Schools and parents want a first experiment in solar power that a child of eight can build, take apart and build again as something else. The product is a 6-in-1 solar robot kit. One box builds, one at a time, a car, a puppy, an airboat, a plane on a stand, a windmill and a plane that flies in circles. Each must move by sunlight alone, with no batteries to buy or replace.

Children build on a desk without tools or glue, then carry the model to a sunny sill, a yard or a basin of still water. The kit will be rebuilt many times, and parts will be dropped and pushed together crooked. The sun is rarely overhead, so the solar panel must be easy to aim and stay where it is put. The box is sold as an inexpensive gift, which leaves little money for its contents.

| Need | Target or limit |
|---|---|
| Volume | 200,000 boxes a year |
| Factory cost of the contents | 2 US dollars at most |
| Supply in full sun | 1.5 V |
| Stall torque at the driven shaft, full sun | 0.2 mN m |
| Each loose piece, to suit the box | within 155 × 100 × 40 mm |
| Height of any standing model | 270 mm at most |
| Circle swept by any model that stays in place | 320 mm across at most |
| The six models' masses added up, as supplied | 220 g at most |
| Push to join pieces that are rebuilt | 30 N at most |
| Push for joints made once | 70 N at most |
| Panel aim, every model | at least 40° from flat, stays as set |
| Airboat | side at least 10 mm above still water |
| Safety | EN 71-1, age 8 and over |

# The design

**1. One power unit for six models**

Six motors and six cells would use up the cost target, so the box holds one gearbox and one solar module, and both move from model to model. Every model must therefore take the same gearbox. It offers three mounts:
- Two flat stub wings, 12 mm wide over a 46 mm span. One of them slides into a sleeve on the car's chassis or on the circling plane's arm.
- A 2.5 mm socket under the belly, for the puppy's chassis, the plane's leg or the windmill's mast.
- A 2.5 mm socket under each wing. With the belly socket, they stand the gearbox on three legs over the airboat.

**2. What the sunlight can turn**

The cell gives 75 mA at 1.5 V. A 6 × 12 mm coreless motor runs at 12,000 rpm on 1.2 V, so its torque is 1.2 V / 1,257 rad/s × 0.075 A = 0.07 mN m. At a 10 mm wheel radius that pushes with 7 mN, under 4 % of a 20 g car's weight, which is too close to rolling drag.

One spur stage of 8 to 25 teeth gives 3.1 times the torque, about 0.2 mN m, or 20 mN at the wheel. A tenfold stage would need an 80-tooth gear of 32 mm, larger than the 20 mm wheels. A second stage adds a shaft and two gears. One stage wins.

The teeth are module 0.4 on 6.6 mm centres. Eight teeth need a positive profile shift, and the gear takes the same shift negative to keep the centres. Tooth load is only 0.07 mN m / 1.6 mm = 0.04 N, so moulded acetal is enough.

**3. A shaft out of both ends**

A car needs two driven wheels and a plane one propeller. A 1.2 mm stainless shaft, 47 mm long, runs through the housing and carries a 3 mm peg at each end. It turns in plain seats of 1.3 mm between the housing halves. Ball bearings would cost more than this load justifies. The pegs' back faces leave 0.25 mm at each end for float.

**4. A stand that floats**

Three models need a stand and one needs a hull. A single shell, 121 × 61 × 23.5 mm, does both: turned over, it is the boat. An air propeller avoids a shaft seal under water.

The stand has a slot for the plane's leg and the panel strut, which would flood the hull. Its walls therefore rise more than 20 mm above the hull's bottom. A boat of about 40 g on roughly 40 cm² sinks about 10 mm.

**5. A windmill that fits the box**

A one-piece three-blade rotor is 1.5 radii wide, so the 100 mm limit would stop it at 66 mm radius. Loose blades reach 88 mm and plug into a car wheel, which becomes the hub. With a 120 mm mast the top blade stands at 23.5 + 120 + 7.4 + 88 = 239 mm.

**6. A plane that circles without sliding contacts**

A panel on the stand would need sliding contacts, and a motor there a second drive. Instead, panel, gearbox and propeller all ride on one arm, so the wires turn with it. The arm hangs on the mast's rounded point. Both ends lie below the pivot and outweigh the panel above it, so it rights itself.

The gearbox sits 108 mm out. A built-in counterweight would cost money, so a cup centred 64.5 mm out on the other side takes the builder's own coins: 13 g × 64.5 mm with the cup, against 7.5 g × 108 mm with the propeller. The arm's own weight is still to be added. The propeller tip sweeps hypot(138, 22) = 140 mm.

**7. Aiming the panel**

A fixed panel suits one sun height. A cranked strut has a spring clip at each end, and both grip 2.5 mm bars, so foot and panel tilt separately by hand. The 8 g module on a 34 mm strut makes 0.08 N × 34 mm = 2.7 N mm. The clips are sized for 8 N mm, which leaves a margin as the plastic relaxes.

**8. Wires without a connector**

Each wire end is pushed between the coils of an almost close-wound spring, which pinches it. Four springs replace plugs and a switch; shade stops the motor. A 90 mm pair of leads serves the low models and a 230 mm pair the tall ones.

**9. Joints for a child's push**

Screws need a tool and cost money. Pegs enter sockets with six flats, of which only three grip, 0.05 mm tight, so the wall between them can bend. Where three pegs enter at once, the outer two sockets only guide, with 0.08 mm of play. ABS suits these fits: polystyrene would crack at the clips, and polypropylene would relax sooner.

**Making**
- Structural pieces, wheels, rotors and legs: injection-moulded ABS. 200,000 boxes a year pay for hardened moulds. Walls are about 1.1 mm, and windows over the barbs let every mould open straight, without slides.
- Pinion and gear: injection-moulded acetal.
- Shaft and front axle: cut stainless wire with chamfered ends; only the shaft is knurled.
- Terminal springs: coiled spring steel, nickel-plated.
- Pads under the cell: die-cut adhesive foam.
- Bought: motor, epoxy solar cell, leads.

**Assembly and service**
1. Press the pinion on the motor, whose leads come soldered to two springs. Snap the motor into the upper housing and push the springs into their beds.
2. Lay in the shaft with its gear and end pegs, and press on the lower housing.
3. Stick two pads in the tray, snap in the cell with its springs, and press on the frame.
4. Build the chosen model, clip on strut and module, and push in the leads. On the car, the strut goes on before the gearbox.
5. To change models, pull the pegs and clips apart. The front axle snaps out with its wheels on.

**Check against the brief**
- Volume: met by moulding, wire cutting and die cutting.
- Cost: not costed; the contents must be priced before release. The shared power unit, the stand used as hull, the coins, the absence of screws and the straight-opening moulds serve it.
- Supply: met, 1.5 V cell.
- Torque: not shown. 0.0716 × 3.125 = 0.22 mN m is before friction, which may take only a tenth; to be tested. If it falls short, the cell's current or the gear ratio must rise.
- Moving by sunlight alone: to be tested in every model, above all the puppy, which shuffles only as its turning tail shakes it.
- Loose pieces: met. The arm is longest at 137.5 mm, the base widest at 61 mm and deepest at 23.5 mm.
- Height: met, 239 mm.
- Swept circle: met, 280 mm.
- Mass: met, 195 g for the six.
- Rebuilt joints: estimated at 17 to 26 N a peg, to be tested. In the airboat and the puppy three pegs enter at once, and three gripping sockets would take 51 to 78 N. The two sockets under the wings and the chassis's two for the rear legs therefore only guide, so that the belly socket alone grips, at 17 to 26 N. The puppy's rear legs can't drop out, because the chassis keeps their notches round the wings. That push, and whether both models hold together firmly, are to be tested. A windmill blade grips at peg and root together: its push, and those of the sleeves, forks and clips, are still to be worked out.
- Drops, crooked pushes and many rebuilds: not shown; drop and wear tests are needed.
- Joints made once: about 55 N for a housing or module. Small wheels may need 15 to 62 N, because a plain axle and a moulded bore both vary; to be tested. The pinion and the shaft's end pegs need a figure too.
- Panel aim: the angle is met. The circling plane's strut swings least, and its panel still tilts more than 40° either way on the strut. The other struts swing 87° or more. Holding after long use is to be tested; clips that slip need a tighter eye.
- Airboat side: about 13 mm by estimate; to be tested, with its trim, which must first be worked out for every panel setting.
- Safety: to be tested. A stalled propeller pushes with 0.2 mN m / 30 mm = 7 mN at its tip, and the mast's point is rounded.

Trade-offs I accept:
- The windmill's large rotor can ask for more current than the cell gives, so it turns slowly.
- Coins other than about 10 g leave the arm hanging off level.
- Folding the car's or airboat's panel past the horizon needs the long leads.

Still open:
- At about 43 g the windmill tips sideways under 0.42 N × 30.5 / 151 = 0.085 N at the hub, so it needs shelter from gusts. The stand must become wider or heavier, unless the buyer agrees to sheltered use; that answer isn't in yet.

design.py (build123d, millimetres) builds the pieces and their assembly, and ends with product, the parts list, where each made piece names the folder of its shop programs. Its other words: bodies: what moves as one, the first standing still; joins: how the copies of a body hold; joints: a tree, each at 0 in the pose drawn; couples: gears, screws, belts and cables; cables: drawn only; order: each copy with the way it comes from, and how far; show: about six seconds of the product at work; yearly: how many are made in a year; spec: the ratings, loads, sizes and flows of such a product; drives: what moves each axis; tools: tool points with their payload. Part 1 of 2:

FILE: design.py
from math import acos, cos, hypot, pi, radians, sin, sqrt, tan

from build123d import *


# ---- Shared by all mouldings
WALL = 1.1
LAND = 2.9  # the length over which a flat seat grips; the rest of it has draft
DRAFT = 1.0
GRIP = 0.1  # how tight a seat is whose jaws or walls spring (fork, sleeve, cradle)
PLUG_GRIP = 0.05  # how tight flats and ribs are on a peg: 17 to 26 N by hand, and nothing yields; the core pins are fitted at tool trial
DOWEL_GRIP = 0.03  # two thumbs close the housing or the module, once, with 55 N
SLIP = 0.08  # the play of a bore where it only guides
RIB_R = 2.0  # low, broad ribs in the flat seats
STEEL_GRIP, STEEL_LAND = 0.02, 1.8  # a bore is this much under its knurled shaft, over this length where a thumb presses it on
PLAIN_GRIP = 0.08  # how tight a socket's three flats are on a plain steel shaft, over the same length
JAW = 1.0  # thickness of the snap jaws for motor and axle
PLAY = 0.25  # running clearance
LEAD = 0.3  # lead-in chamfer
PEG = 2.5  # feet, mast tip and chassis peg
PEG_LENGTH = 3.5
PEG_BOSS = 4.6
DOWEL = 1.6  # pegs of the housing and of the panel frame
DOWEL_LENGTH = 2.4
DOWEL_BOSS = 3.6
BAR = 2.5  # hinge bars for the strut
STRUT_SLOT = 4.7

# ---- Drive: the shaft lies on x, nose toward -x, the motor above it
# The contact ratio stays over 1.2, and the tips 0.09 off the roots, wherever the shaft lies in its seats
MODULE, PINION_TEETH, GEAR_TEETH = 0.4, 8, 25
SHIFT, BACKLASH = 0.45, 0.12  # the backlash comes off the gear
PINION_ADDENDUM, GEAR_ADDENDUM, TOOTH_DEPTH = 0.9, 1.05, 2.3  # in modules
SEAT_PLAY = 0.1  # of the shaft in the housing
RATIO = GEAR_TEETH / PINION_TEETH
CENTRES = MODULE * (PINION_TEETH + GEAR_TEETH) / 2
GEAR_X, GEAR_FACE, GEAR_HUB = -8.7, 1.5, (3.2, 3.5)
PINION_FACE, PINION_COLLAR = 3.6, (4.4, 1.0)
MOTOR_X, MOTOR_D, MOTOR_LENGTH = -5.5, 6.0, 12.0
MOTOR_REAR = MOTOR_X + MOTOR_LENGTH
SPINDLE_D, SPINDLE_LENGTH, PINION_GAP = 0.8, 5.0, 0.4
SHAFT_D, SHAFT_LENGTH, SHAFT_CHAMFER = 1.2, 47.0, 0.2
SHAFT_KNURL = 3.6
STUB, STUB_LENGTH = 3.0, 5.5  # the adapters' pegs
STUB_GUIDED = 2.2  # a hub only guides this much of the peg, and grips the rest
STUB_ROOT = 20.75
NOSE_FLANGE, TAIL_COLLAR = (10.0, -2.6), 4.8  # the flange's diameter and back face
SPRING_D, SPRING_WIRE, SPRING_TURNS, BARE_D = 4.0, 0.5, 11, 0.4  # active turns; BARE_D: a lead's twisted end, pinched with about 0.9 N
SPRING_LENGTH, SPRING_FREE = 8.0, 8.5  # wound almost close
BED_RAMP = 0.5  # the lead-in that squeezes a spring as it is pushed into its bed
WIRE_SLOT = 1.5

# ---- Gearbox housing
EGG = [(-17, 5.4, 5.6, 4.6), (-13, 8.6, 9.8, 6.2), (-9, 10.0, 11.7, 7.0), (-5, 10.6, 12.4, 7.4),  # x, half width, crown, belly
       (-1, 10.7, 12.5, 7.4), (3, 10.4, 12.2, 7.2), (7, 9.5, 11.3, 6.6), (11, 7.9, 9.3, 5.6),
       (15, 5.7, 6.6, 4.4), (19, 3.2, 3.4, 3.0)]
NOSE, TAIL = EGG[0][0], EGG[-1][0]
BELLY = 7.4
BELLY_SOCKET_X = 3.5
BELLY_WINDOW = (-6.5, -2.0), (-2.2, 2.2)
HOUSING_DOWELS = [(x, side * y) for x, y in ((-8.5, 7.7), (2.5, 8.1)) for side in (1, -1)]
CRADLE_X = (-3.0, 5.0)
CRADLE_MOUTH = 5.4
CROWN_WINDOW_Y = (0.9, 3.0)
GEAR_WINDOW = (-9.2, -7.0), (-1.6, 1.6)
COCKPIT_X = (-14.2, -10.6)
EAR_X, EAR_Y, EAR_Z, EAR_R = 7.5, 6.2, 2.05, 3.15
EAR_SLOT_X = EAR_X + SPRING_LENGTH / 2
LEAD_SLIT = 1.0  # for a motor lead, in the front wall of each spring's bed
FIN_BAR = (13.6, 0, 5.6)
FIN_SLOT = (10.2, 17.6), (-1.1, 1.1)
WING_WIDTH, WING_THICK, WING_TIP = 12.0, 2.8, 23.0
WING_BOSS_Y, WING_BOSS_DROP = 18.5, 5.5
WING_RIBS_Y = (12.1, 14.4)
WING_SEAT = 11.5  # a sleeve takes the wing up to here

# ---- Solar module: origin over the tray's bar, in the seam, nose toward -x
PANEL_NOSE, PANEL_REAR, PANEL_HALF = -28.0, 27.0, 16.0
FRAME_HEIGHT, FRAME_CROWN_R = 3.0, 330.0
WINDOW = (-19.5, 14.0), (-11.5, 11.5)
CELL = (-20.0, 14.5), (-12.0, 12.0), (-1.1, -0.05)
CELL_DOME = 1.9
TRAY_ROWS = [(0, 0, 0, 0), (-1.8, 0.25, 0.7, 0.25), (-3.5, 0.8, 3.0, 0.9), (-4.7, 1.9, 7.0, 2.0), (-5.2, 3.6, 12.0, 3.7)]  # z, set back at side, nose, rear
TRAY_DEPTH = 5.2
TRAY_BAR_Z = -3.8
TRAY_CHANNEL_X = (CELL[0][0] + 1.0, CELL[0][1] - 1.0)  # where the channel is open under the cell
TERMINAL_Y, TERMINAL_Z, TERMINAL_SEAT = 7.5, -0.9, CELL[0][1] + SPRING_LENGTH + 0.1
CELL_TAB = (1.2, 2.4)  # length and width of the tinned tabs inside the springs' first turns
PANEL_SLOT_X, PANEL_SLOT_Y = CELL[0][1] + SPRING_LENGTH / 2, 5.0
POLE_MARK, POLE_MARK_AT = (3.0, 0.8), (21.9, 8.5, 2.9)  # the raised plus and minus that tell the terminals apart
TRAY_BED_PLAY, FRAME_BED_PLAY = 0.1, 0.7  # round the springs
PANEL_DOWELS = [(x, side * y) for x, y in ((-22.0, 5.6), (15.9, 13.3), (21.2, 11.6)) for side in (1, -1)]
PANEL_DOWEL_LENGTH = 1.7
CELL_CLIP_X, CELL_CLIP_Y = (-6.0, 2.0), CELL[1][1] + 0.1
CELL_BARB = (0.3, 1.0)  # reach and height
PAD, PAD_AT = (14.0, 7.0, 4.5), (-2.0, 7.2)  # as cut; the cell squeezes them by a third

# ---- Strut
STRUT_LONG, STRUT_SHORT, STRUT_CRANK = 29.0, 6.6, 48.0
STRUT_WIDTH, STRUT_DEPTH = 4.4, 4.8
STRUT_END = (STRUT_LONG + STRUT_SHORT * cos(radians(STRUT_CRANK)), STRUT_SHORT * sin(radians(STRUT_CRANK)))
STRUT_CLIP = (0.2, 0.3, 5.7)  # the eye under its bar, the barb, and the slit's length: it holds 8 N mm, three times the module's moment

# ---- Chassis: origin on the front axle, bumper toward +x
CHASSIS_REAR = -23.0
ROUND_POD_R, ROUND_POD_Y = 5.4, (2.5, 16.4)
SQUARE_POD_X, SQUARE_POD_Y = (CHASSIS_REAR, -12.5), (WING_WIDTH / 2, 16.3)
SQUARE_POD_ROUND = 1.8
POD_FLOOR, SPINE_UNDER, SPINE_TOP = -3.0, 2.0, 3.1
BUMPER = (9.4, 0, 5.8)
BUMPER_END = [(4.7, 12.0, -1.2), (8.4, 12.0, -1.2), (BUMPER[0], 9.0, BUMPER[2])]
BUMPER_BEND = 2.2
CHASSIS_PEG_X, CHASSIS_SEAT = -8.7, -1.8
BELLY_ROOM = 5.0
LEG_Y = 13.3
AXLE_LENGTH = 42.0
AXLE_JAW_Y, AXLE_MOUTH, AXLE_BARB_Z = (7.2, 9.2), 0.7, -0.8  # the snap under each round pod's window

# ---- Wheels: diameter, width, radius to the three holes, hole, dome
LARGE_WHEEL = (20.0, 5.2, 6.2, 3.0, 9.0)
SMALL_WHEEL = (16.0, 4.6, 4.6, 2.5, 6.2)
WHEEL_WEB = (1.9, 3.5)
BLADE_ROOT = 4.4

# ---- Legs: foot at the origin, the straight edge toward -x
LEG_HEIGHT, LEG_THICK = 33.0, 4.4
LEG_EDGE, LEG_TOP_WIDTH = 2.8, 10.0
REAR_LEG_TOP_WIDTH, REAR_LEG_PEG_X = 11.6, 3.0
REAR_LEG_BLOCK, REAR_LEG_PEG = 3.9, 4.4
POST_GUIDED = 0.8  # of that peg, in the hull; the chassis only guides it, all along
BLOCK_WIDTH, BLOCK_THICK = 7.0, 3.6  # held between two walls of a round pod
TONGUE, TONGUE_X = (7.6, 2.4, 4.6), 6.4
FORK_GAP = (3.4, 4.2)  # width and depth
PUPPY_SHAFT_Z = LEG_HEIGHT - POD_FLOOR + CHASSIS_SEAT - BELLY

# ---- Base: rim on z = 0, bow toward -x
BASE_LENGTH, BASE_WIDTH, BASE_HEIGHT = 121.0, 61.0, 23.5
BASE_BOW, BASE_CORNER, BASE_TRANSOM_BULGE = 42.0, 10.0, 3.5
BASE_BEAD = (1.2, 1.6)
BASE_SLOPE = 9.0
BASE_CROWN = [(-64, 9.0), (-48, 16.2), (-32, 20.8), (-16, 23.2), (0, 24.0), (16, 24.0), (32, 23.4), (48, 22.0), (64, 19.4)]
BASE_CAMBER, BASE_SHOULDER = 6.0, 4.5
MAST_X = -1.0
TRUNK_X, TRUNK_FLOOR, STERN_SILL = 14.0, 2.0, 12.4
PYLON_X, PYLON_SEAT = 13.0, 22.0
BASE_BARS = [(27.2, 0, 19.0), (51.5, 0, 16.0)]  # for the windmill's strut and the plane's
BOAT_WING_X = 43.5
BOAT_CHASSIS_X, BOAT_CHASSIS_SEAT = -29.0, 12.6
BOAT_SHAFT_Z = TRUNK_FLOOR - (LEG_HEIGHT - PEG_LENGTH) - BELLY

# ---- Mast: origin under its collar
MAST_LENGTH = 120.0
MAST_FOOT, MAST_COLLAR = (5.2, 7.5), (9.0, 1.5)
MAST_GUIDED = 3.8  # the base only guides this much of the foot, and grips the rest
MAST_WAIST = (6.6, 10.0, 6.0)  # across at the foot, the middle and the top
MAST_POINT, MAST_POINT_R = 2.8, 0.6  # rounded, so that it doesn't prick
MAST_POCKETS = [(2.2, 30), (31.3, 59.3), (60.6, 88.6), (89.9, 118.4)]

# ---- Arm: origin on the mast's point, long side toward +x
ARM_WIDTH, ARM_DEPTH = 14.4, 5.1
ARM_APEX, ARM_DECK, ARM_KNEE, ARM_BENDS = 5.3, -15.5, 21.0, (4.0, 10.0)
ARM_ENDS = (-41.0, 96.5)
PIVOT_FLARE, PIVOT_DEPTH, PIVOT_R, PIVOT_BOSS = 50.0, 1.8, 0.8, 7.0  # the cone on the mast's point lets the arm hang 30 degrees off level
ARM_BAR = (-23.0, 0, ARM_DECK - 1.5)
ARM_SLOT_X = (-28.0, -9.0)
ARM_WIRE_HOLES = [(-30.0, side * 4.0) for side in (1, -1)]
SLEEVE_LENGTH = 8.0
CUP_LENGTH, CUP_RIM, CUP_DEPTH, CUP_CHORD, CUP_WIDTH = 47.0, 4.0, 22.0, 43.0, 10.6
COIN = (21.5, 2.0)  # two 2-zloty coins balance the plane

# ---- Rotors: axis z, blades along x; each outline is (radius, chord)
PROP_PITCH, PROP_THICK, PROP_Z = 30.0, 1.2, 1.2
SPINNER, SPINNER_TIP, SPINNER_SKIRT = (8.6, 5.0), 4.6, (5.5, 1.0)  # the skirt covers the adapter's neck
PROP_BLADE = [(2.5, -1.7), (9, -2.6), (17, -3.6), (25, -3.0), (29.2, -1.4), (30, 0.1), (28.9, 1.7), (24, 3.6), (16, 4.6), (9, 3.2), (2.5, 1.7)]
BOAT_PROP_PITCH, BOAT_PROP_HUB, BOAT_PROP_Z = 28.0, (6.0, 7.0), 2.6
BOAT_PROP_BLADE = [(1.5, -1.6), (6, -4.6), (28, -6.0), (28, 6.0), (6, 5.4), (1.5, 1.6)]
BLADE_PITCH, BLADE_THICK, BLADE_TIP = 19.0, 1.3, 88.0
BLADE_OUTLINE = [(10.4, -4.4), (BLADE_TIP, -4.4), (BLADE_TIP, 4.8), (24, 13.0), (10.4, 4.4)]
FIN_THICK = 1.8
FIN_HEAD, FIN_BLEND = 5.2, 1.2  # across the jaws, and the radius at their roots
FIN_CLIP = (0.14, 0.18, 8.0)  # as for the strut; the slit runs up into the plate so that the jaws stay elastic
FIN_FOOT = [(4.5, -0.45), (3.9, -0.1), (2.0, 0.3), (-0.8, 2.8), (-4.5, 4.2)]  # heel and toe rest on the housing
FIN_OUTLINE = [(-3.0, 7.0), (0.2, 13.0), (5.6, 19.0), (11.0, 21.4), (14.6, 18.8), (15.0, 12.5), (12.6, 5.2), (9.6, 0.8)]


# ================================================================ features that many pieces share
def slab(x, y, z, draft=0.0, radius=0.0):
    """A block between the limits x and y, drawn from z[0] to z[1] and narrowing by the draft."""
    with BuildPart() as block:
        with BuildSketch(Plane.XY.offset(z[0])) as plan:
            with Locations(((x[0] + x[1]) / 2, (y[0] + y[1]) / 2)):
                Rectangle(abs(x[1] - x[0]), abs(y[1] - y[0]))
            if radius:
                fillet(plan.vertices(), radius)
        extrude(amount=z[1] - z[0], taper=draft)
    return block.part


def turned(profile, at=(0, 0)):
    """A round feature on an upright axis, from its (radius, z) corners."""
    with BuildPart() as feature:
        with BuildSketch(Plane.XZ):
            Polygon((0, profile[0][1]), *profile, (0, profile[-1][1]), align=None)
        revolve(axis=Axis.Z)
    return feature.part.translate((*at, 0))


def boss(d, z, at=(0, 0), draft=DRAFT):
    """Diameter d at its free end z[1], wider at its root z[0]."""
    return turned([(d / 2 + abs(z[1] - z[0]) * tan(radians(draft)), z[0]), (d / 2, z[1])], at)


def peg(d, z, at=(0, 0), lead=LEAD):
    """A plain peg from z[0], with a lead-in at z[1]."""
    back = lead if z[0] > z[1] else -lead
    return turned([(d / 2, z[0]), (d / 2, z[1] + back), (d / 2 - lead, z[1])], at)


def ribbed(outline, ribs, z):
    """A hole of this outline from z[0] to z[1], less a low rib on each of the given centres."""
    with BuildPart() as hole:
        with BuildSketch(Plane.XY.offset(z[0])):
            add(outline)
            with Locations(ribs):
                Circle(RIB_R, mode=Mode.SUBTRACT)
        extrude(amount=z[1] - z[0])
    return hole.part


def socket(d, z, at=(0, 0), lead=LEAD, grip=PLUG_GRIP, guided=0.0):
    """A hole for a peg of diameter d, with a round lead-in at its mouth z[0]. Of its six flats only every other one grips, so the wall
    between them can bend; over the length guided from the mouth, none does."""
    down = 1 if z[1] > z[0] else -1
    with BuildPart() as hole:
        with BuildSketch(Plane.XY.offset(z[0])) as loose:
            RegularPolygon((d + SLIP) / 2, 6, major_radius=False)
        extrude(amount=down * (guided or GRIP))
        with BuildSketch(Plane.XY.offset(z[0])):
            add(loose.sketch_local)
            RegularPolygon((d - grip) / 2, 3, major_radius=False, rotation=90, mode=Mode.INTERSECT)
        extrude(amount=z[1] - z[0])
        add(turned([(d / 2 + lead, z[0]), (d / 2 - GRIP, z[0] + down * (lead + GRIP))]))
    return hole.part.translate((*at, 0))


def bore(d, z, lead=0.2, land=STEEL_LAND):
    """The hole for a knurled shaft, with a lead-in at its mouth z[0]. It grips over the land at its far end, or with no land all along."""
    tight, free, down = (d - STEEL_GRIP) / 2, (d + SLIP) / 2, 1 if z[1] > z[0] else -1
    if land is None:
        return turned([(tight + lead, z[0]), (tight, z[0] + down * lead), (tight, z[1])])
    step = z[1] - down * land
    return turned([(free + lead, z[0]), (free, z[0] + down * lead), (free, step - down * lead), (tight, step), (tight, z[1])])


def rod(d, start, end):
    way = Vector(end) - Vector(start)
    return Solid.make_cylinder(d / 2, way.length, Plane(start, z_dir=way))


def cross_bar(d, at, half):
    return rod(d, (at[0], -half, at[2]), (at[0], half, at[2]))


def both(half):
    return -half, half


def around(middle, size):
    return middle - size / 2, middle + size / 2


def sided(limits, side):
    return side * limits[0], side * limits[1]


def clip_opening(d, grip, barb, slit):
    """The eye of a snap clip for a bar d, its mouth toward +x, with a slit behind that lengthens the jaws."""
    throat = d / 2 - barb
    with BuildSketch() as opening:
        Circle((d - grip) / 2)
        Polygon((0, -throat), (d / 2, -throat), (d / 2 + 2, -throat - 1.2), (d / 2 + 2, throat + 1.2), (d / 2, throat), (0, throat), align=None)
        with Locations((-slit / 2, 0)):
            SlotOverall(slit, 1.0)
    return opening.sketch


def tongue_socket(at, z):
    """The pocket for a front leg's fork, with its mouth at z[0]: its ends spring the two prongs together, and ribs steady their sides."""
    x, y, rib = around(at[0], TONGUE[0] + SLIP), around(at[1], TONGUE[1] + SLIP), (TONGUE[1] - PLUG_GRIP) / 2 + RIB_R
    land = z[1] + (LAND if z[0] > z[1] else -LAND)
    with BuildSketch() as outline:
        with Locations(at):
            Rectangle(TONGUE[0] - GRIP, TONGUE[1] + SLIP)
    ribs = [(at[0] + along, at[1] + across) for along in both(TONGUE[0] / 3) for across in both(rib)]
    return [ribbed(outline.sketch, ribs, (z[1], land)), slab(x, y, (land, z[0]), -DRAFT)]


def sleeve_lips(x, roof):
    """Two lips, and two low ribs under a roof, between which a wing or the cup's tongue is gripped."""
    top, rib = roof - WING_THICK + PLUG_GRIP / 2, roof - PLUG_GRIP / 2 + RIB_R
    return [*(slab(x, sided((WING_WIDTH / 2 - 1.8, WING_WIDTH / 2 + 0.4), side), (top, top - WALL)) for side in (1, -1)),
            *(rod(2 * RIB_R, (x[0], y, rib), (x[1], y, rib)) & slab(x, both(WING_WIDTH), (roof - 1, roof + 0.1)) for y in both(WING_WIDTH / 4))]


def sleeve_windows(x, roof):
    """The openings over the lips, through which the mould forms them."""
    return [slab(x, sided((WING_WIDTH / 2 - 1.8, (WING_WIDTH - GRIP) / 2), side), (roof - 0.1, roof + 3), -DRAFT) for side in (1, -1)]


# ================================================================ gearbox
def egg(side, inset=0.0):
    """The housing's body above (1) or below (-1) the seam, less an even inset."""
    sunk, sections = 0.8, []  # each ellipse's centre lies past the seam, which gives the draft
    for k, row in enumerate(EGG):
        before, after = EGG[max(k - 1, 0)], EGG[min(k + 1, len(EGG) - 1)]
        half, high = (row[i] - inset * hypot(1, (after[i] - before[i]) / (after[0] - before[0])) for i in (1, 2 if side > 0 else 3))
        tall = high + sunk
        wide = half / sqrt(1 - (sunk / tall) ** 2)
        with BuildSketch(Plane.YZ.offset(row[0])) as section:
            with BuildLine():
                turns = [radians(-12 + 17 * step) for step in range(13)]
                line = Edge.make_spline([Vector(wide * cos(t), side * (tall * sin(t) - sunk)) for t in turns], parameters=turns)
                add(line)
                Line(line @ 1, line @ 0)
            make_face()
        sections.append(section.sketch)
    with BuildPart() as body:
        loft(sections)
        add(slab((NOSE + inset + 0.02, TAIL - inset - 0.02), both(20), (0, side * 20), DRAFT), mode=Mode.INTERSECT)
    return body.part


def ear(side, inset=0.0):
    """The bulge over a terminal spring, or with an inset its bed."""
    r, x = EAR_R - inset, around(EAR_SLOT_X, SPRING_LENGTH + 2 * (WALL + 0.1 - inset))
    with BuildPart() as bulge:
        with BuildSketch(Plane.YZ.offset(x[0] - 1)):
            with Locations((side * EAR_Y, EAR_Z)):
                Circle(r)
                Rectangle(2 * r, 2 * r, align=(Align.CENTER, Align.MAX), mode=Mode.SUBTRACT)
                Rectangle(2 * r, EAR_Z, align=(Align.CENTER, Align.MAX))
        extrude(amount=x[1] - x[0] + 2)
        add(slab(x, both(20), (0, 10), DRAFT), mode=Mode.INTERSECT)
        if not inset:
            fillet(bulge.faces().sort_by(Axis.X)[-1].edges().filter_by(lambda e: e.center().Z > 0.1), 1.4)
    return bulge.part


def bed_ramps(x, y, toward):
    """The lead-ins at the seam on a spring bed's end walls x; the spring goes in along toward * z."""
    return slab((x[0] - BED_RAMP, x[1] + BED_RAMP), around(y, SPRING_D), (0, toward * 2 * BED_RAMP), 27)


def ear_slots(z):
    """The cross slots through which a lead is pushed into its spring."""
    return [slab(around(EAR_SLOT_X, WIRE_SLOT), sided((EAR_Y - 1.3, 12), side), z, -DRAFT) for side in (1, -1)]


def cradle_windows():
    return [slab((CRADLE_X[0] - 0.3, CRADLE_X[1] + 0.3), sided(CROWN_WINDOW_Y, side), (CENTRES, 14), -DRAFT) for side in (1, -1)]


def cockpit():
    return [slab(COCKPIT_X, sided((0.7, 3.0), side), (5.0, 14), -DRAFT, 0.9) for side in (1, -1)]


def shaft_seats():
    return rod(SHAFT_D + SEAT_PLAY, (NOSE - 1, 0, 0), (TAIL + 1, 0, 0))


def make_upper_housing():
    """A3: two jaws that hang from the crown press the motor up against its seat; the two terminal springs lie in the ears."""
    with BuildPart() as inner:  # ribs and bosses
        add(slab(CRADLE_X, both(MOTOR_D / 2 + JAW), (CENTRES - 2.6, 14), -DRAFT))
        add(slab((MOTOR_REAR, MOTOR_REAR + WALL), both(0.6), (CENTRES - 1.0, 14), -DRAFT))
        add(slab((MOTOR_X - WALL, MOTOR_X), both(3.6), (CENTRES + 0.8, 14), -DRAFT))
        add(rod(PINION_COLLAR[0] + 2 * PLAY, (MOTOR_X - 2 * WALL, 0, CENTRES), (MOTOR_X + WALL, 0, CENTRES)), mode=Mode.SUBTRACT)
        add(slab(around(FIN_BAR[0], 4.0), both(FIN_SLOT[1][1] + 2.2), (FIN_BAR[2] - 1.9, 14), -DRAFT))
        for side in (1, -1):
            add(slab((EAR_SLOT_X - WIRE_SLOT / 2 - WALL, TAIL), sided((EAR_Y - EAR_R, EAR_Y), side), (0, 14), -DRAFT))
            add(slab((EAR_X - 0.1 - WALL, EAR_X - 0.1), sided((EAR_Y - 1.4, 12), side), (0, 14), -DRAFT))
            add(slab((EAR_X - 2 * WALL, EAR_X), around(side * EAR_Y, LEAD_SLIT), (0, LEAD_SLIT), DRAFT), mode=Mode.SUBTRACT)
        for at in HOUSING_DOWELS:
            add(boss(DOWEL_BOSS, (14, 0), at))
        add(egg(1, WALL / 2), mode=Mode.INTERSECT)
    with BuildPart() as housing:
        add([egg(1), ear(1), ear(-1)])
        add(egg(1, WALL), mode=Mode.SUBTRACT)
        add(inner.part)
        add([ear(1, WALL), ear(-1, WALL), *ear_slots((0, 14)), shaft_seats()], mode=Mode.SUBTRACT)
        add([bed_ramps(around(EAR_SLOT_X, SPRING_LENGTH + 0.2), y, 1) for y in both(EAR_Y)], mode=Mode.SUBTRACT)
        add(rod(MOTOR_D - GRIP, (CRADLE_X[0] - 1, 0, CENTRES + GRIP / 2), (CRADLE_X[1] + 1, 0, CENTRES + GRIP / 2)), mode=Mode.SUBTRACT)
        with BuildSketch(Plane.YZ.offset(CRADLE_X[0] - 1)):
            Polygon((-MOTOR_D / 2 - 0.1, CENTRES - 2.7), (MOTOR_D / 2 + 0.1, CENTRES - 2.7), (CRADLE_MOUTH / 2, CENTRES - 1.7), (CRADLE_MOUTH / 2, CENTRES),
                    (-CRADLE_MOUTH / 2, CENTRES), (-CRADLE_MOUTH / 2, CENTRES - 1.7), align=None)
        extrude(amount=CRADLE_X[1] - CRADLE_X[0] + 2, mode=Mode.SUBTRACT)
        add([*cradle_windows(), *cockpit(), slab(*GEAR_WINDOW, (CENTRES + 2, 14), -DRAFT), slab(*FIN_SLOT, (3.0, 14), -DRAFT)], mode=Mode.SUBTRACT)
        add(cross_bar(STUB, FIN_BAR, FIN_SLOT[1][1] + 0.3))
        for at in HOUSING_DOWELS:
            add(socket(DOWEL, (0, DOWEL_LENGTH + 0.6), at, 0.2, DOWEL_GRIP), mode=Mode.SUBTRACT)
    return housing.part


def make_lower_housing():
    """A4: the belly with its socket, and the two stub wings that mount the gearbox in most builds."""
    with BuildPart() as wings:
        with BuildSketch():
            SlotOverall(2 * WING_TIP, WING_WIDTH, rotation=90)
        extrude(amount=-WING_THICK)
        fillet(wings.edges().group_by(Axis.Z)[-1], 0.6)
        with BuildSketch(Plane.XY.offset(-WING_THICK)):
            SlotOverall(2 * (WING_TIP - WALL), WING_WIDTH - 2 * WALL, rotation=90)
            with Locations([(0, side * y) for y in WING_RIBS_Y for side in (1, -1)]):
                Rectangle(WING_WIDTH, WALL, mode=Mode.SUBTRACT)
        extrude(amount=WING_THICK - WALL, mode=Mode.SUBTRACT)
        for side in (1, -1):
            add(boss(PEG_BOSS, (-WALL, -WING_BOSS_DROP), (0, side * WING_BOSS_Y)))
            add(socket(PEG, (-WING_BOSS_DROP, -WING_BOSS_DROP + PEG_LENGTH + 0.5), (0, side * WING_BOSS_Y), guided=PEG_LENGTH), mode=Mode.SUBTRACT)  # only the belly's grips
    with BuildPart() as inner:
        add(boss(PEG_BOSS, (-BELLY, -2.4), (BELLY_SOCKET_X, 0)))
        for at in HOUSING_DOWELS:
            add(boss(DOWEL_BOSS, (-BELLY, 0), at))
        add(egg(-1, WALL / 2), mode=Mode.INTERSECT)
    with BuildPart() as housing:
        add([egg(-1), wings.part])
        for side in (1, -1):
            add(slab((EAR_X - WALL - 0.1, EAR_X + SPRING_LENGTH + WALL + 0.1), sided((2.0, EAR_Y + EAR_R), side), (0, -1.4), DRAFT, 1.4))
        add(boss(PEG_BOSS + 0.8, (-BELLY + 1.0, -BELLY), (BELLY_SOCKET_X, 0)))
        add(egg(-1, WALL), mode=Mode.SUBTRACT)
        add(inner.part)
        for at in HOUSING_DOWELS:
            add(peg(DOWEL, (0, DOWEL_LENGTH), at, 0.2))
        add([socket(PEG, (-BELLY, -2.0), (BELLY_SOCKET_X, 0)), slab(*BELLY_WINDOW, (-4, -9), -DRAFT), *ear_slots((0, -9)), shaft_seats()], mode=Mode.SUBTRACT)
    return housing.part


def toothed(teeth, shift, addendum, backlash=0.0):
    """A 20 degree involute wheel with a tooth on +x, and fully rounded roots under the base circle."""
    angle = radians(20)
    pitch = MODULE * teeth / 2
    base, tip = pitch * cos(angle), pitch + MODULE * (addendum + shift)
    root = tip - MODULE * TOOTH_DEPTH
    thick = (pi / 2 + 2 * shift * tan(angle) - backlash / MODULE) / teeth

    def spot(r, middle, side):
        roll = acos(min(base / r, 1))
        turn = middle + side * (thick + tan(angle) - angle - tan(roll) + roll)
        return r * cos(turn), r * sin(turn)

    radii = [base + (tip - base) * f for f in (0, 0.15, 0.4, 0.7, 1)]
    with BuildSketch() as wheel:
        with BuildLine():
            for k in range(teeth):
                middle, step = 2 * pi * k / teeth, 2 * pi / teeth
                for side in (-1, 1):
                    Spline([spot(r, middle, side) for r in radii])
                RadiusArc(spot(tip, middle, -1), spot(tip, middle, 1), -tip)
                ThreePointArc(spot(base, middle, 1), spot(root, middle + step / 2, 0), spot(base, middle + step, -1))
        make_face()
    return wheel.sketch


def make_pinion():
    """P3: the collar stands on z = 0 and faces the motor."""
    length = PINION_COLLAR[1] + PINION_FACE
    with BuildPart() as pinion:
        Cylinder(PINION_COLLAR[0] / 2, PINION_COLLAR[1], align=(Align.CENTER, Align.CENTER, Align.MIN))
        extrude(toothed(PINION_TEETH, SHIFT, PINION_ADDENDUM), amount=length)
        add(socket(SPINDLE_D, (0, length), lead=0.2, grip=PLAIN_GRIP, guided=length - STEEL_LAND), mode=Mode.SUBTRACT)
    return pinion.part


def make_gear():
    """P5: a thin disc with a hub on both sides; the factory presses it on its shaft."""
    with BuildPart() as gear:
        extrude(toothed(GEAR_TEETH, -SHIFT, GEAR_ADDENDUM, BACKLASH), amount=GEAR_FACE / 2, both=True)
        Cylinder(GEAR_HUB[0] / 2, GEAR_HUB[1])
        add(bore(SHAFT_D, both(GEAR_HUB[1] / 2), land=None), mode=Mode.SUBTRACT)
    return gear.part


def straight_wire(length):
    with BuildPart() as wire:
        Cylinder(SHAFT_D / 2, length)
        chamfer(wire.edges().filter_by(GeomType.CIRCLE), SHAFT_CHAMFER)
    return wire.part


def make_shaft():
    """P5: knurled under both adapters and under the gear."""
    # The rolled knurls are drawn smooth
    return straight_wire(SHAFT_LENGTH)


def make_front_axle():
    """P4: plain; it keeps its two wheels, and snaps into the chassis with them."""
    return straight_wire(AXLE_LENGTH)


def adapter(steps, reach):
    """Collars below z = 0 and the peg above; the collar's back face leaves the shaft its end float."""
    with BuildPart() as piece:
        add([turned(steps), rod(STUB, (0, 0, 0), (0, 0, STUB_LENGTH))])
        fillet(piece.edges().sort_by(Axis.Z)[-1], 0.8)
        add(bore(SHAFT_D, (-reach, SHAFT_LENGTH / 2 - STUB_ROOT)), mode=Mode.SUBTRACT)
    return piece.part


def make_nose_adapter():
    """A8"""
    reach = STUB_ROOT + NOSE - PLAY
    r, back = NOSE_FLANGE[0] / 2, NOSE_FLANGE[1]
    return adapter([(2.2, -reach), (2.3, back), (r, back), (r, back + 0.8), (r - 0.4, back + 1.2), (2.6, back + 1.4), (2.4, 0)], reach)


def make_tail_adapter():
    """A9"""
    reach = STUB_ROOT - TAIL - PLAY
    return adapter([(TAIL_COLLAR / 2, -reach), (TAIL_COLLAR / 2, -0.4), (TAIL_COLLAR / 2 - 0.4, 0)], reach)


def make_motor():
    """The can, front face on z = 0."""
    with BuildPart() as can:
        Cylinder(MOTOR_D / 2, MOTOR_LENGTH, align=(Align.CENTER, Align.CENTER, Align.MAX))
        chamfer(can.edges().filter_by(GeomType.CIRCLE), 0.2)
        Hole(SPINDLE_D / 2 + 0.03, MOTOR_LENGTH - 1.9)
    return can.part


def make_motor_spindle():
    with BuildPart() as spindle:
        add(peg(SPINDLE_D, (2 - MOTOR_LENGTH, SPINDLE_LENGTH), lead=0.1))
    return spindle.part


def make_terminal_spring():
    # The coil is drawn as its envelope
    with BuildPart() as spring:
        with BuildSketch():
            Circle(SPRING_D / 2)
            Circle(SPRING_D / 2 - SPRING_WIRE, mode=Mode.SUBTRACT)
        extrude(amount=SPRING_LENGTH)
    return spring.part


# ================================================================ solar module
def panel_plan(z, side=0.0, nose=0.0, rear=0.0):
    """The module's outline at height z: a round nose, straight sides and a bowed rear end."""
    half, front, back = PANEL_HALF - side, PANEL_NOSE + nose, PANEL_REAR - rear
    with BuildSketch(Plane.XY.offset(z)) as plan:
        with BuildLine():
            ThreePointArc((front + 0.62 * half, half), (front, 0), (front + 0.62 * half, -half))
            Line((front + 0.62 * half, -half), (back - 0.28 * half, -half))
            ThreePointArc((back - 0.28 * half, -half), (back, 0), (back - 0.28 * half, half))
            Line((back - 0.28 * half, half), (front + 0.62 * half, half))
        make_face()
        fillet(plan.vertices().sort_by(Axis.X)[:2], 0.75 * half)
        fillet(plan.vertices().sort_by(Axis.X)[-2:], 0.36 * half)
    return plan.sketch


def tray_body(inset=0.0):
    squeeze = (TRAY_DEPTH - inset) / TRAY_DEPTH
    with BuildPart() as body:
        loft([panel_plan(z * squeeze, side + inset, nose + inset, rear + inset) for z, side, nose, rear in TRAY_ROWS])
    return body.part


def panel_slots(depth):
    return [slab(around(PANEL_SLOT_X, WIRE_SLOT), sided((PANEL_SLOT_Y, PANEL_HALF + 1), side), (0, depth), -DRAFT) for side in (1, -1)]


def terminal_beds(play):
    return [rod(SPRING_D + play, (WINDOW[0][1] - 0.5, y, TERMINAL_Z), (CELL[0][1] + SPRING_LENGTH + play / 2, y, TERMINAL_Z)) for y in both(TERMINAL_Y)]


def clip_windows():
    """The openings under the cell's clips, through which the mould forms their barbs."""
    x = CELL_CLIP_X[0] - 0.2, CELL_CLIP_X[1] + 0.2
    return [slab(x, sided((CELL_CLIP_Y - 1.3, CELL_CLIP_Y), side), (0, -7), -DRAFT) for side in (1, -1)]


def make_panel_tray():
    """B3: a dish with a channel and a hinge bar underneath, two clips for the cell, spring beds and six peg sockets."""
    under, floor = CELL[2][0] - 0.05, -TRAY_DEPTH
    with BuildPart() as inner:
        add(slab((PANEL_NOSE, PANEL_REAR), both(STRUT_SLOT / 2 + WALL), (under, floor), -DRAFT))
        for side in (1, -1):
            for x in (CELL[0][1] + 1.6, CELL[0][1] + SPRING_LENGTH - 1.2):
                add(slab(around(x, WALL), sided((STRUT_SLOT / 2, PANEL_HALF), side), (TERMINAL_Z, floor), -DRAFT))
            add(slab((TERMINAL_SEAT, PANEL_REAR), around(side * TERMINAL_Y, WALL), (0, floor), -DRAFT))
            add(bed_ramps((TERMINAL_SEAT - BED_RAMP, TERMINAL_SEAT), side * TERMINAL_Y, -1), mode=Mode.SUBTRACT)
            add(slab(CELL_CLIP_X, sided((CELL_CLIP_Y, CELL_CLIP_Y + WALL), side), (0, floor), -DRAFT))
        add(slab((PANEL_NOSE, CELL[0][0] - 0.1), both(STRUT_SLOT / 2 + WALL), (0, under), -DRAFT))
        for at in PANEL_DOWELS:
            add(boss(DOWEL_BOSS, (floor, 0), at))
        add(tray_body(WALL / 2), mode=Mode.INTERSECT)
    with BuildPart() as tray:
        add(tray_body())
        add(tray_body(WALL), mode=Mode.SUBTRACT)
        add(inner.part)
        add(slab((PANEL_NOSE - 1, PANEL_REAR + 1), both(STRUT_SLOT / 2), (under - WALL, -7), -DRAFT), mode=Mode.SUBTRACT)
        add(slab(TRAY_CHANNEL_X, both(STRUT_SLOT / 2), (under - WALL, 0)), mode=Mode.SUBTRACT)
        add(cross_bar(BAR, (0, 0, TRAY_BAR_Z), STRUT_SLOT / 2 + 0.3))
        add([*panel_slots(-7), *terminal_beds(TRAY_BED_PLAY)], mode=Mode.SUBTRACT)
        add(clip_windows(), mode=Mode.SUBTRACT)
        with BuildSketch(Plane.YZ.offset(CELL_CLIP_X[0])):
            (reach, high), y = CELL_BARB, CELL_CLIP_Y
            Polygon((y - reach, 0), (y + WALL, 0), (y + WALL - 0.05, high), (y + 0.05, high), (y - reach, 0.3), align=None)
            mirror(about=Plane.YZ)
        extrude(amount=CELL_CLIP_X[1] - CELL_CLIP_X[0])
        for at in PANEL_DOWELS:
            add(socket(DOWEL, (0, -PANEL_DOWEL_LENGTH - 0.2), at, 0.2, DOWEL_GRIP), mode=Mode.SUBTRACT)
    return tray.part


def clip_pockets():
    x = CELL_CLIP_X[0] - PLAY, CELL_CLIP_X[1] + PLAY
    return [slab(x, sided((WINDOW[1][1] - 1, CELL_CLIP_Y + WALL + PLAY), side), (0, CELL_BARB[1] + 0.2), DRAFT) for side in (1, -1)]


def make_panel_frame():
    """A5: a crowned frame that covers the cell's rim and the two springs; six pegs hold it on the tray."""
    with BuildPart() as frame:
        extrude(panel_plan(0), amount=FRAME_HEIGHT + 1, taper=3)
        add(cross_bar(2 * FRAME_CROWN_R, (4, 0, FRAME_HEIGHT - FRAME_CROWN_R), 20), mode=Mode.INTERSECT)
        fillet(frame.faces().sort_by(Axis.Z)[-1].edges(), 1.2)
        add(slab(*WINDOW, (0, 4), -8, 0.8), mode=Mode.SUBTRACT)
        add([*panel_slots(7), *terminal_beds(FRAME_BED_PLAY), *clip_pockets()], mode=Mode.SUBTRACT)
        add(slab((WINDOW[0][1] + 1.4, PANEL_REAR - 2.2), both(3.9), (0, 1.2), DRAFT, 0.6), mode=Mode.SUBTRACT)
        for at in PANEL_DOWELS:
            add(peg(DOWEL, (0, -PANEL_DOWEL_LENGTH), at, 0.2))
        (long, wide), (x, y, top) = POLE_MARK, POLE_MARK_AT
        with BuildSketch(Plane.XY.offset(top)):
            with Locations((x, y), (x, -y)):
                SlotOverall(long, wide, rotation=90)
            with Locations((x, -y)):
                SlotOverall(long, wide)
        extrude(amount=-1.0)
    return frame.part


def make_solar_cell():
    """P2: a laminate under an epoxy dome; the springs are soldered over two tabs on its rear edge."""
    with BuildPart() as cell:
        add(slab(*CELL, radius=0.5))
        add([slab(around(CELL[0][1], 2 * CELL_TAB[0]), around(y, CELL_TAB[1]), CELL[2], radius=0.4) for y in both(TERMINAL_Y)])
        with BuildSketch(Plane.XZ):
            with BuildLine():
                front, rear, top = WINDOW[0][0] + 0.3, WINDOW[0][1] - 0.3, CELL[2][1]
                Polyline((front, top + 0.7), (front, top), (rear, top), (rear, top + 0.7))
                ThreePointArc((rear, top + 0.7), ((front + rear) / 2, top + CELL_DOME + 0.5), (front, top + 0.7))
            make_face()
        extrude(amount=WINDOW[1][1] - 0.3, both=True)
        fillet(cell.faces().sort_by(Axis.Z)[-1].edges(), 0.6)
    return cell.part


def make_foam_pad():
    with BuildPart() as pad:
        add(slab(both(PAD[0] / 2), both(PAD[1] / 2), (0, PAD[2]), radius=0.5))
    return pad.part


def make_strut():
    """A10: a cranked I-beam, lying flat, with a sprung friction clip at each end."""
    knee = (STRUT_LONG, 0)
    with BuildPart() as strut:
        with BuildSketch():
            with BuildLine():
                FilletPolyline((0, 0), knee, STRUT_END, radius=4.0)
            trace(line_width=STRUT_DEPTH)
            with Locations((0, 0), STRUT_END):
                Circle(STRUT_DEPTH / 2)
            add(clip_opening(BAR, *STRUT_CLIP).rotate(Axis.Z, 180), mode=Mode.SUBTRACT)
            add(Pos(STRUT_END) * Rot(0, 0, STRUT_CRANK) * clip_opening(BAR, *STRUT_CLIP), mode=Mode.SUBTRACT)
        extrude(amount=STRUT_WIDTH / 2, both=True)
        for side in (1, -1):
            add(slab((STRUT_CLIP[2] + 1.2, STRUT_LONG - 1.2), both(STRUT_DEPTH / 2 - 1.0), (side * STRUT_WIDTH / 2, side * 0.6), 2, 0.6), mode=Mode.SUBTRACT)
    return strut.part


# ================================================================ chassis, wheels and legs
def round_pod(side, inset=0.0):
    r = ROUND_POD_R - inset
    with BuildPart() as pod:
        with BuildSketch(Plane.XZ.offset(-side * (ROUND_POD_Y[0] + inset))):
            Circle(r)
            Rectangle(2 * ROUND_POD_R, ROUND_POD_R, align=(Align.CENTER, Align.MAX), mode=Mode.SUBTRACT)
            Rectangle(2 * r, -POD_FLOOR, align=(Align.CENTER, Align.MAX))
        extrude(amount=-side * (ROUND_POD_Y[1] - ROUND_POD_Y[0] - 2 * inset))
        add(slab(both(9), sided((ROUND_POD_Y[0] + inset, ROUND_POD_Y[1] - inset), side), (POD_FLOOR, 9), DRAFT), mode=Mode.INTERSECT)
        if not inset:
            fillet(pod.faces().sort_by(Axis.Y)[-1 if side > 0 else 0].edges().filter_by(lambda e: e.center().Z > POD_FLOOR + 0.1), 0.9)
    return pod.part


FRONT_LEG_X = sum(SQUARE_POD_X) / 2
CHASSIS_SLEEVE_X = (CHASSIS_REAR + 1.4, SQUARE_POD_X[1] - 1.4)
AXLE_SLOT, AXLE_WINDOW = SHAFT_D + PLAY, (both(2.2), both(ROUND_POD_Y[0] + 0.07))


def pod_window(side):
    """The opening over a front leg's fork."""
    return slab(around(FRONT_LEG_X, 5.0), around(side * LEG_Y, TONGUE[1] - 0.2), (POD_FLOOR + TONGUE[2], 6), -DRAFT)


def pod_eye(side):
    """The round opening in which a rear leg's peg shows."""
    return boss(PEG + 2 * LEAD, (7, ROUND_POD_R - 0.8), (0, side * LEG_Y))


def jaw_window(side):
    """The opening in a round pod through which the mould forms the barbs that hold the axle."""
    return slab(both(AXLE_SLOT / 2), sided((AXLE_JAW_Y[0] - 0.1, AXLE_JAW_Y[1] + 0.1), side), (AXLE_BARB_Z + 0.55, 7), -DRAFT)


def axle_jaws(side):
    """Two jaws that hang from a round pod's roof; the axle snaps in from below with its wheels on, and pulls out again."""
    y = sided(AXLE_JAW_Y, side)
    with BuildPart() as jaws:
        add(slab(both(AXLE_SLOT / 2 + JAW), y, (CHASSIS_SEAT, ROUND_POD_R - WALL / 2), -DRAFT))
        with BuildSketch(Plane.XZ):
            half = [(AXLE_SLOT / 2 + 0.2, CHASSIS_SEAT), (AXLE_MOUTH / 2, AXLE_BARB_Z - 0.1), (AXLE_MOUTH / 2, AXLE_BARB_Z + 0.1), (AXLE_SLOT / 2, AXLE_BARB_Z + 0.55)]
            Polygon(*half, *((-x, z) for x, z in reversed(half)), align=None)
        extrude(amount=ROUND_POD_Y[1], both=True, mode=Mode.SUBTRACT)
    return jaws.part

def make_chassis():
    """A2: a spine that takes a wing, square pods for the front legs, round pods for the axle or the rear legs, and the bumper."""
    with BuildPart() as bumper:  # each end leans back to the pod
        with BuildLine() as path:
            FilletPolyline(*BUMPER_END, *((x, -y, z) for x, y, z in reversed(BUMPER_END)), radius=BUMPER_BEND)
        with BuildSketch(Plane(path.line @ 0, z_dir=path.line % 0)):
            Circle(BAR / 2)
        sweep()
    with BuildSketch(Plane.XZ) as cheek:
        with BuildLine():
            x, _, z = BUMPER
            Polyline((x - 1.5, z + 1.5), (ROUND_POD_R - 1.0, 1.6), (ROUND_POD_R - 0.6, CHASSIS_SEAT), (x - 0.4, CHASSIS_SEAT), (x + 2.1, z - 0.4))
            ThreePointArc((x + 2.1, z - 0.4), (x + 1.0, z + 1.9), (x - 1.5, z + 1.5))
        make_face()
    with BuildPart() as bracket:
        extrude(cheek.sketch, amount=10, both=True)
        add(slab(both(20), (STRUT_SLOT / 2, STRUT_SLOT / 2 + WALL + 0.2), (CHASSIS_SEAT, 10), DRAFT * 0.6), mode=Mode.INTERSECT)
    with BuildPart() as chassis:
        waist = SQUARE_POD_X[1] - 1.5, -ROUND_POD_R + 1.2  # between the pods the spine is a channel
        add(slab(waist, both(SQUARE_POD_Y[0] + 1.3), (SPINE_UNDER - WING_THICK, SPINE_TOP), DRAFT))
        add(slab(waist, both(WING_WIDTH / 2 + 0.1), (POD_FLOOR, SPINE_UNDER)), mode=Mode.SUBTRACT)
        add(slab((CHASSIS_REAR, -ROUND_POD_R + 2.4), both(WING_WIDTH / 2 + 0.2), (SPINE_UNDER, SPINE_TOP)))
        add(slab(both(ROUND_POD_R - 0.6), both(ROUND_POD_Y[0] + 0.5), (SPINE_UNDER, SPINE_TOP)))
        add([bumper.part, bracket.part, mirror(bracket.part, Plane.XZ, mode=Mode.PRIVATE)])
        for side in (1, -1):
            with BuildPart() as pod:
                add(slab(SQUARE_POD_X, sided(SQUARE_POD_Y, side), (POD_FLOOR, SPINE_TOP + 0.6), DRAFT))
                fillet(pod.edges().filter_by(lambda e: abs(e.center().Y) > SQUARE_POD_Y[0] + 1 and e.center().Z > POD_FLOOR + 1), SQUARE_POD_ROUND)
            add([pod.part, round_pod(side)])
            add(slab(SQUARE_POD_X, sided(((WING_WIDTH - GRIP) / 2, SQUARE_POD_Y[0] + 1.3), side), (SPINE_UNDER - WING_THICK, SPINE_UNDER)))  # the sleeve's wall
            for x, y in ((-ROUND_POD_R + 1.2, WING_WIDTH / 2 + 0.15), (ROUND_POD_R - 0.8, ROUND_POD_Y[0] + 0.8)):  # the webs under the spine
                add(slab((-ROUND_POD_R - 0.1, x), sided((ROUND_POD_Y[0] - 0.02, y), side), (POD_FLOOR, SPINE_UNDER + 0.2), -DRAFT))
            add(round_pod(side, WALL), mode=Mode.SUBTRACT)
            cheek_y = LEG_Y - BLOCK_THICK / 2 - 0.2
            add(slab(both(ROUND_POD_R), sided((cheek_y - WALL, cheek_y), side), (POD_FLOOR, 9), -DRAFT) & round_pod(side, WALL / 2))
            add(boss(PEG_BOSS, (ROUND_POD_R - 0.7, POD_FLOOR + REAR_LEG_BLOCK + 0.1), (0, side * LEG_Y)))
            add(tongue_socket((FRONT_LEG_X, side * LEG_Y), (POD_FLOOR, POD_FLOOR + TONGUE[2] + 0.3)), mode=Mode.SUBTRACT)
            add([pod_window(side), pod_eye(side)], mode=Mode.SUBTRACT)
            add(slab(around(FRONT_LEG_X, TONGUE[0]), sided((SQUARE_POD_Y[0] + 1.3, LEG_Y - 2.4), side), (POD_FLOOR, SPINE_TOP - 0.6), DRAFT), mode=Mode.SUBTRACT)
            add(socket(PEG, (POD_FLOOR + REAR_LEG_BLOCK + 0.1, 7), (0, side * LEG_Y), guided=REAR_LEG_PEG), mode=Mode.SUBTRACT)
        add([slab(*AXLE_WINDOW, (0, 7), -DRAFT), cross_bar(AXLE_SLOT, (0, 0, 0), 17), slab(both(AXLE_SLOT / 2), both(17), (0, -4), -DRAFT)], mode=Mode.SUBTRACT)
        add([axle_jaws(1), axle_jaws(-1)])
        add([jaw_window(1), jaw_window(-1)], mode=Mode.SUBTRACT)
        add(sleeve_windows(CHASSIS_SLEEVE_X, SPINE_UNDER), mode=Mode.SUBTRACT)
        add(sleeve_lips(CHASSIS_SLEEVE_X, SPINE_UNDER))
        add(slab((CHASSIS_REAR - 1, BUMPER[0]), both(BELLY_ROOM), (CHASSIS_SEAT - 0.06, -6), -60), mode=Mode.SUBTRACT)  # room for the puppy's belly
        add([boss(4.2, (SPINE_UNDER, CHASSIS_SEAT), (CHASSIS_PEG_X, 0)), peg(PEG, (CHASSIS_SEAT, CHASSIS_SEAT - PEG_LENGTH), (CHASSIS_PEG_X, 0))])
        add(boss(1.9, (SPINE_TOP, CHASSIS_SEAT + 1.2), (CHASSIS_PEG_X, 0)), mode=Mode.SUBTRACT)
    return chassis.part


def wheel(size, hub, depth):
    """A rim round a dished, pierced web and a domed hub; the hub's back face is z = 0."""
    d, width, hole_radius, hole, dome = size
    top, rib = depth + 1.3, (hole - PLUG_GRIP) / 2 + RIB_R
    with BuildSketch() as outline:
        RectangleRounded(hole + SLIP, hole + SLIP, 0.6)
    with BuildPart() as piece:
        with BuildSketch(Plane.XZ) as section:
            with BuildLine():
                Polyline((dome / 2, WHEEL_WEB[1]), (d / 2 - 3.6, WHEEL_WEB[1]), (d / 2 - 2.0, width + 0.3), (d / 2 - 0.05, width + 0.3), (d / 2, WHEEL_WEB[0]), (d / 2 - 0.05, 0.3),
                         (d / 2 - 1.3, 0.3), (d / 2 - 1.4, WHEEL_WEB[0]), (hub / 2 + 0.1, WHEEL_WEB[0]), (hub / 2, 0), (0, 0), (0, top))
                TangentArc((0, top), (dome / 2, WHEEL_WEB[1]), tangent=(1, 0))
            make_face()
            fillet(section.vertices().filter_by(lambda v: abs(v.Y - width - 0.3) < 0.01), 0.8)
        revolve(axis=Axis.Z)
        with PolarLocations(hole_radius, 3):
            add(ribbed(outline.sketch, [(x * rib, y * rib) for x, y in ((1, 0), (0, 1), (-1, 0), (0, -1))], (WHEEL_WEB[0], top)), mode=Mode.SUBTRACT)
    return piece.part


def make_large_wheel():
    """B6: also the windmill's hub, where each hole grips a blade's peg and the notch behind it the blade's root."""
    with BuildPart() as piece:
        add(wheel(LARGE_WHEEL, 5.2, STUB_LENGTH + 0.05))
        add(socket(STUB, (0, STUB_LENGTH + 0.05), guided=STUB_GUIDED), mode=Mode.SUBTRACT)
        with BuildPart(mode=Mode.PRIVATE) as notch:
            with BuildSketch(Plane.YZ):
                half = (BLADE_ROOT - PLUG_GRIP) / 2
                Polygon((-half - 2 * LEAD, 0), (half + 2 * LEAD, 0), (half, 2 * LEAD), (half, WHEEL_WEB[0]), (-half, WHEEL_WEB[0]), (-half, 2 * LEAD), align=None)
            extrude(amount=2, both=True)
        with PolarLocations(LARGE_WHEEL[0] / 2, 3):
            add(notch.part, mode=Mode.SUBTRACT)
    return piece.part


def make_small_wheel():
    """B7"""
    depth = AXLE_LENGTH / 2 - ROUND_POD_Y[1] - PLAY
    with BuildPart() as piece:
        add(wheel(SMALL_WHEEL, 3.6, depth))
        add(socket(SHAFT_D, (0, depth), grip=PLAIN_GRIP, guided=depth - STEEL_LAND), mode=Mode.SUBTRACT)
    return piece.part


def leg_body(middle, width, inset=0.0):
    """The tapered shank, lying flat along y, its rounded side up; with an inset, the hollow behind it."""
    with BuildSketch(Plane.XY.offset(-LEG_THICK / 2)) as outline:
        Polygon((-LEG_EDGE, PEG_LENGTH), (LEG_EDGE, PEG_LENGTH), (middle + width / 2, LEG_HEIGHT), (middle - width / 2, LEG_HEIGHT), align=None)
        if inset:
            offset(amount=-inset, kind=Kind.INTERSECTION)
        fillet(outline.vertices().sort_by(Axis.Y)[:2], 2.1 - inset)
    with BuildPart() as shank:
        extrude(outline.sketch, amount=LEG_THICK - inset, dir=(0, 0, 1))
        draft(shank.faces().filter_by(lambda f: abs(f.normal_at().Z) < 0.1), Plane.XY.offset(-LEG_THICK / 2), DRAFT)
        fillet(shank.edges().group_by(Axis.Z)[-1].filter_by(lambda e: e.center().Y < LEG_HEIGHT - inset - 1), 1.6 - inset)
    return shank.part


def leg_peg(x, y):
    """A peg along the leg, from y[0] to its round end at y[1]."""
    with BuildPart() as pin:
        add(rod(PEG, (x, y[0], 0), (x, y[1], 0)))
        fillet(pin.edges().filter_by(GeomType.CIRCLE).sort_by_distance((x, y[1], 0))[0], 0.9)
    return pin.part


def make_left_front_leg():
    """B10"""
    with BuildPart() as leg:
        add([leg_body(TONGUE_X, LEG_TOP_WIDTH), leg_peg(0, (PEG_LENGTH + 0.6, 0))])
        add(leg_body(TONGUE_X, LEG_TOP_WIDTH, WALL), mode=Mode.SUBTRACT)
        with BuildSketch() as fork:
            with Locations((TONGUE_X, LEG_HEIGHT - 0.2)):
                Rectangle(TONGUE[0], TONGUE[2] + 0.2, align=(Align.CENTER, Align.MIN))
            chamfer(fork.vertices().group_by(Axis.Y)[-1], 0.7)
            with Locations((TONGUE_X, LEG_HEIGHT + TONGUE[2])):
                SlotOverall(2 * FORK_GAP[1], FORK_GAP[0], rotation=90, mode=Mode.SUBTRACT)
        extrude(amount=TONGUE[1] / 2, both=True)
    return leg.part


def make_right_front_leg():
    """B9: also the plane's pylon and the airboat's middle strut."""
    with BuildPart() as leg:
        add(mirror(make_left_front_leg(), Plane.XY, mode=Mode.PRIVATE))
    return leg.part


WING_NOTCH = (REAR_LEG_PEG_X - CHASSIS_PEG_X - BELLY_SOCKET_X - WING_WIDTH / 2 - PLAY, 12), (PUPPY_SHAFT_Z - PLAY, PUPPY_SHAFT_Z + WING_THICK + PLAY)


def make_right_rear_leg():
    """B11: its notch passes round a wing, its top peg goes into a round pod or the hull."""
    (back, front), (low, high), z = *WING_NOTCH, both(LEG_THICK / 2)
    with BuildPart() as hollow:
        add(leg_body(REAR_LEG_PEG_X, REAR_LEG_TOP_WIDTH, WALL))
        add(slab((back - WALL, front), (low - WALL, high + WALL), z, -DRAFT), mode=Mode.SUBTRACT)
    with BuildPart() as leg:
        add([leg_body(REAR_LEG_PEG_X, REAR_LEG_TOP_WIDTH), leg_peg(0, (PEG_LENGTH + 0.6, 0))])
        add([hollow.part, slab(*WING_NOTCH, z, -DRAFT)], mode=Mode.SUBTRACT)
        add(slab(around(REAR_LEG_PEG_X, BLOCK_WIDTH), (LEG_HEIGHT - 0.2, LEG_HEIGHT + REAR_LEG_BLOCK), both(BLOCK_THICK / 2)))
        add(slab(around(REAR_LEG_PEG_X, BLOCK_WIDTH - 2 * WALL), (LEG_HEIGHT + 0.1, LEG_HEIGHT + REAR_LEG_BLOCK - WALL), (-BLOCK_THICK / 2, 0.3)), mode=Mode.SUBTRACT)
        add(leg_peg(REAR_LEG_PEG_X, (LEG_HEIGHT + REAR_LEG_BLOCK - 0.2, LEG_HEIGHT + REAR_LEG_BLOCK + REAR_LEG_PEG)))
    return leg.part


def make_left_rear_leg():
    """B12"""
    with BuildPart() as leg:
        add(mirror(make_right_rear_leg(), Plane.XY, mode=Mode.PRIVATE))
    return leg.part


# ================================================================ base, mast and arm
def base_plan(z, inset):
    half, bow, stern = BASE_WIDTH / 2 - inset, inset - BASE_LENGTH / 2, BASE_LENGTH / 2 - inset
    shoulder, corner = BASE_BOW - BASE_LENGTH / 2, stern - BASE_TRANSOM_BULGE
    with BuildSketch(Plane.XY.offset(z)) as plan:
        with BuildLine():
            EllipticalCenterArc((shoulder, 0), shoulder - bow, half, start_angle=90, arc_size=180)
            Line((shoulder, -half), (corner, -half))
            ThreePointArc((corner, -half), (stern, 0), (corner, half))
            Line((corner, half), (shoulder, half))
        make_face()
        fillet(plan.vertices().sort_by(Axis.X)[-2:], BASE_CORNER + 3 - inset)
    return plan.sketch


def base_body(inset=0.0):
    """Sloping sides under a crown that falls toward the bow, with a flat for the airboat to lie on."""
    sections = []
    for x, z in BASE_CROWN:
        with BuildSketch(Plane.YZ.offset(x)) as section:
            with BuildLine():
                edge = z - inset - BASE_CAMBER
                Polyline((-32, edge), (-32, -1), (32, -1), (32, edge))
                ThreePointArc((32, edge), (0, z - inset), (-32, edge))
            make_face()
        sections.append(section.sketch)
    with BuildPart() as body:
        foot, top = BASE_BEAD[0] + inset, BASE_HEIGHT + 2
        loft([base_plan(0, foot), base_plan(top, foot + top * tan(radians(BASE_SLOPE)))], ruled=True)
        loft(sections, mode=Mode.INTERSECT)
        fillet(body.faces().sort_by(Axis.Z)[-1].edges(), BASE_SHOULDER - inset)
        split(bisect_by=Plane.XY.offset(BASE_HEIGHT - inset), keep=Keep.BOTTOM)
    return body.part


BOAT_LEG_X = BOAT_WING_X - BELLY_SOCKET_X
BOAT_POSTS = [(BOAT_WING_X - REAR_LEG_PEG_X, side * WING_BOSS_Y) for side in (1, -1)]
BOAT_POST_SEAT = BOAT_SHAFT_Z + WING_BOSS_DROP + LEG_HEIGHT - PEG_LENGTH + REAR_LEG_BLOCK
PYLON_BLOCK_X = PYLON_X + TONGUE_X + TONGUE[0] / 2 + WALL
PYLON_BLOCK_Z, BOAT_BLOCK_Z = PYLON_SEAT - TONGUE[2] - 0.2, TRUNK_FLOOR + TONGUE[2] + 0.2


def trunk_windows():
    """The openings through which the core reaches the pylon's seat and the strut's bar."""
    return [slab((TRUNK_X, PYLON_BLOCK_X), both(STRUT_SLOT / 2 + 0.15), (PYLON_BLOCK_Z, 0), -DRAFT / 2),
            *(slab(around(x, BAR + 0.2), both(STRUT_SLOT / 2 + 0.15), (z, 0), -DRAFT / 2) for x, _, z in BASE_BARS)]
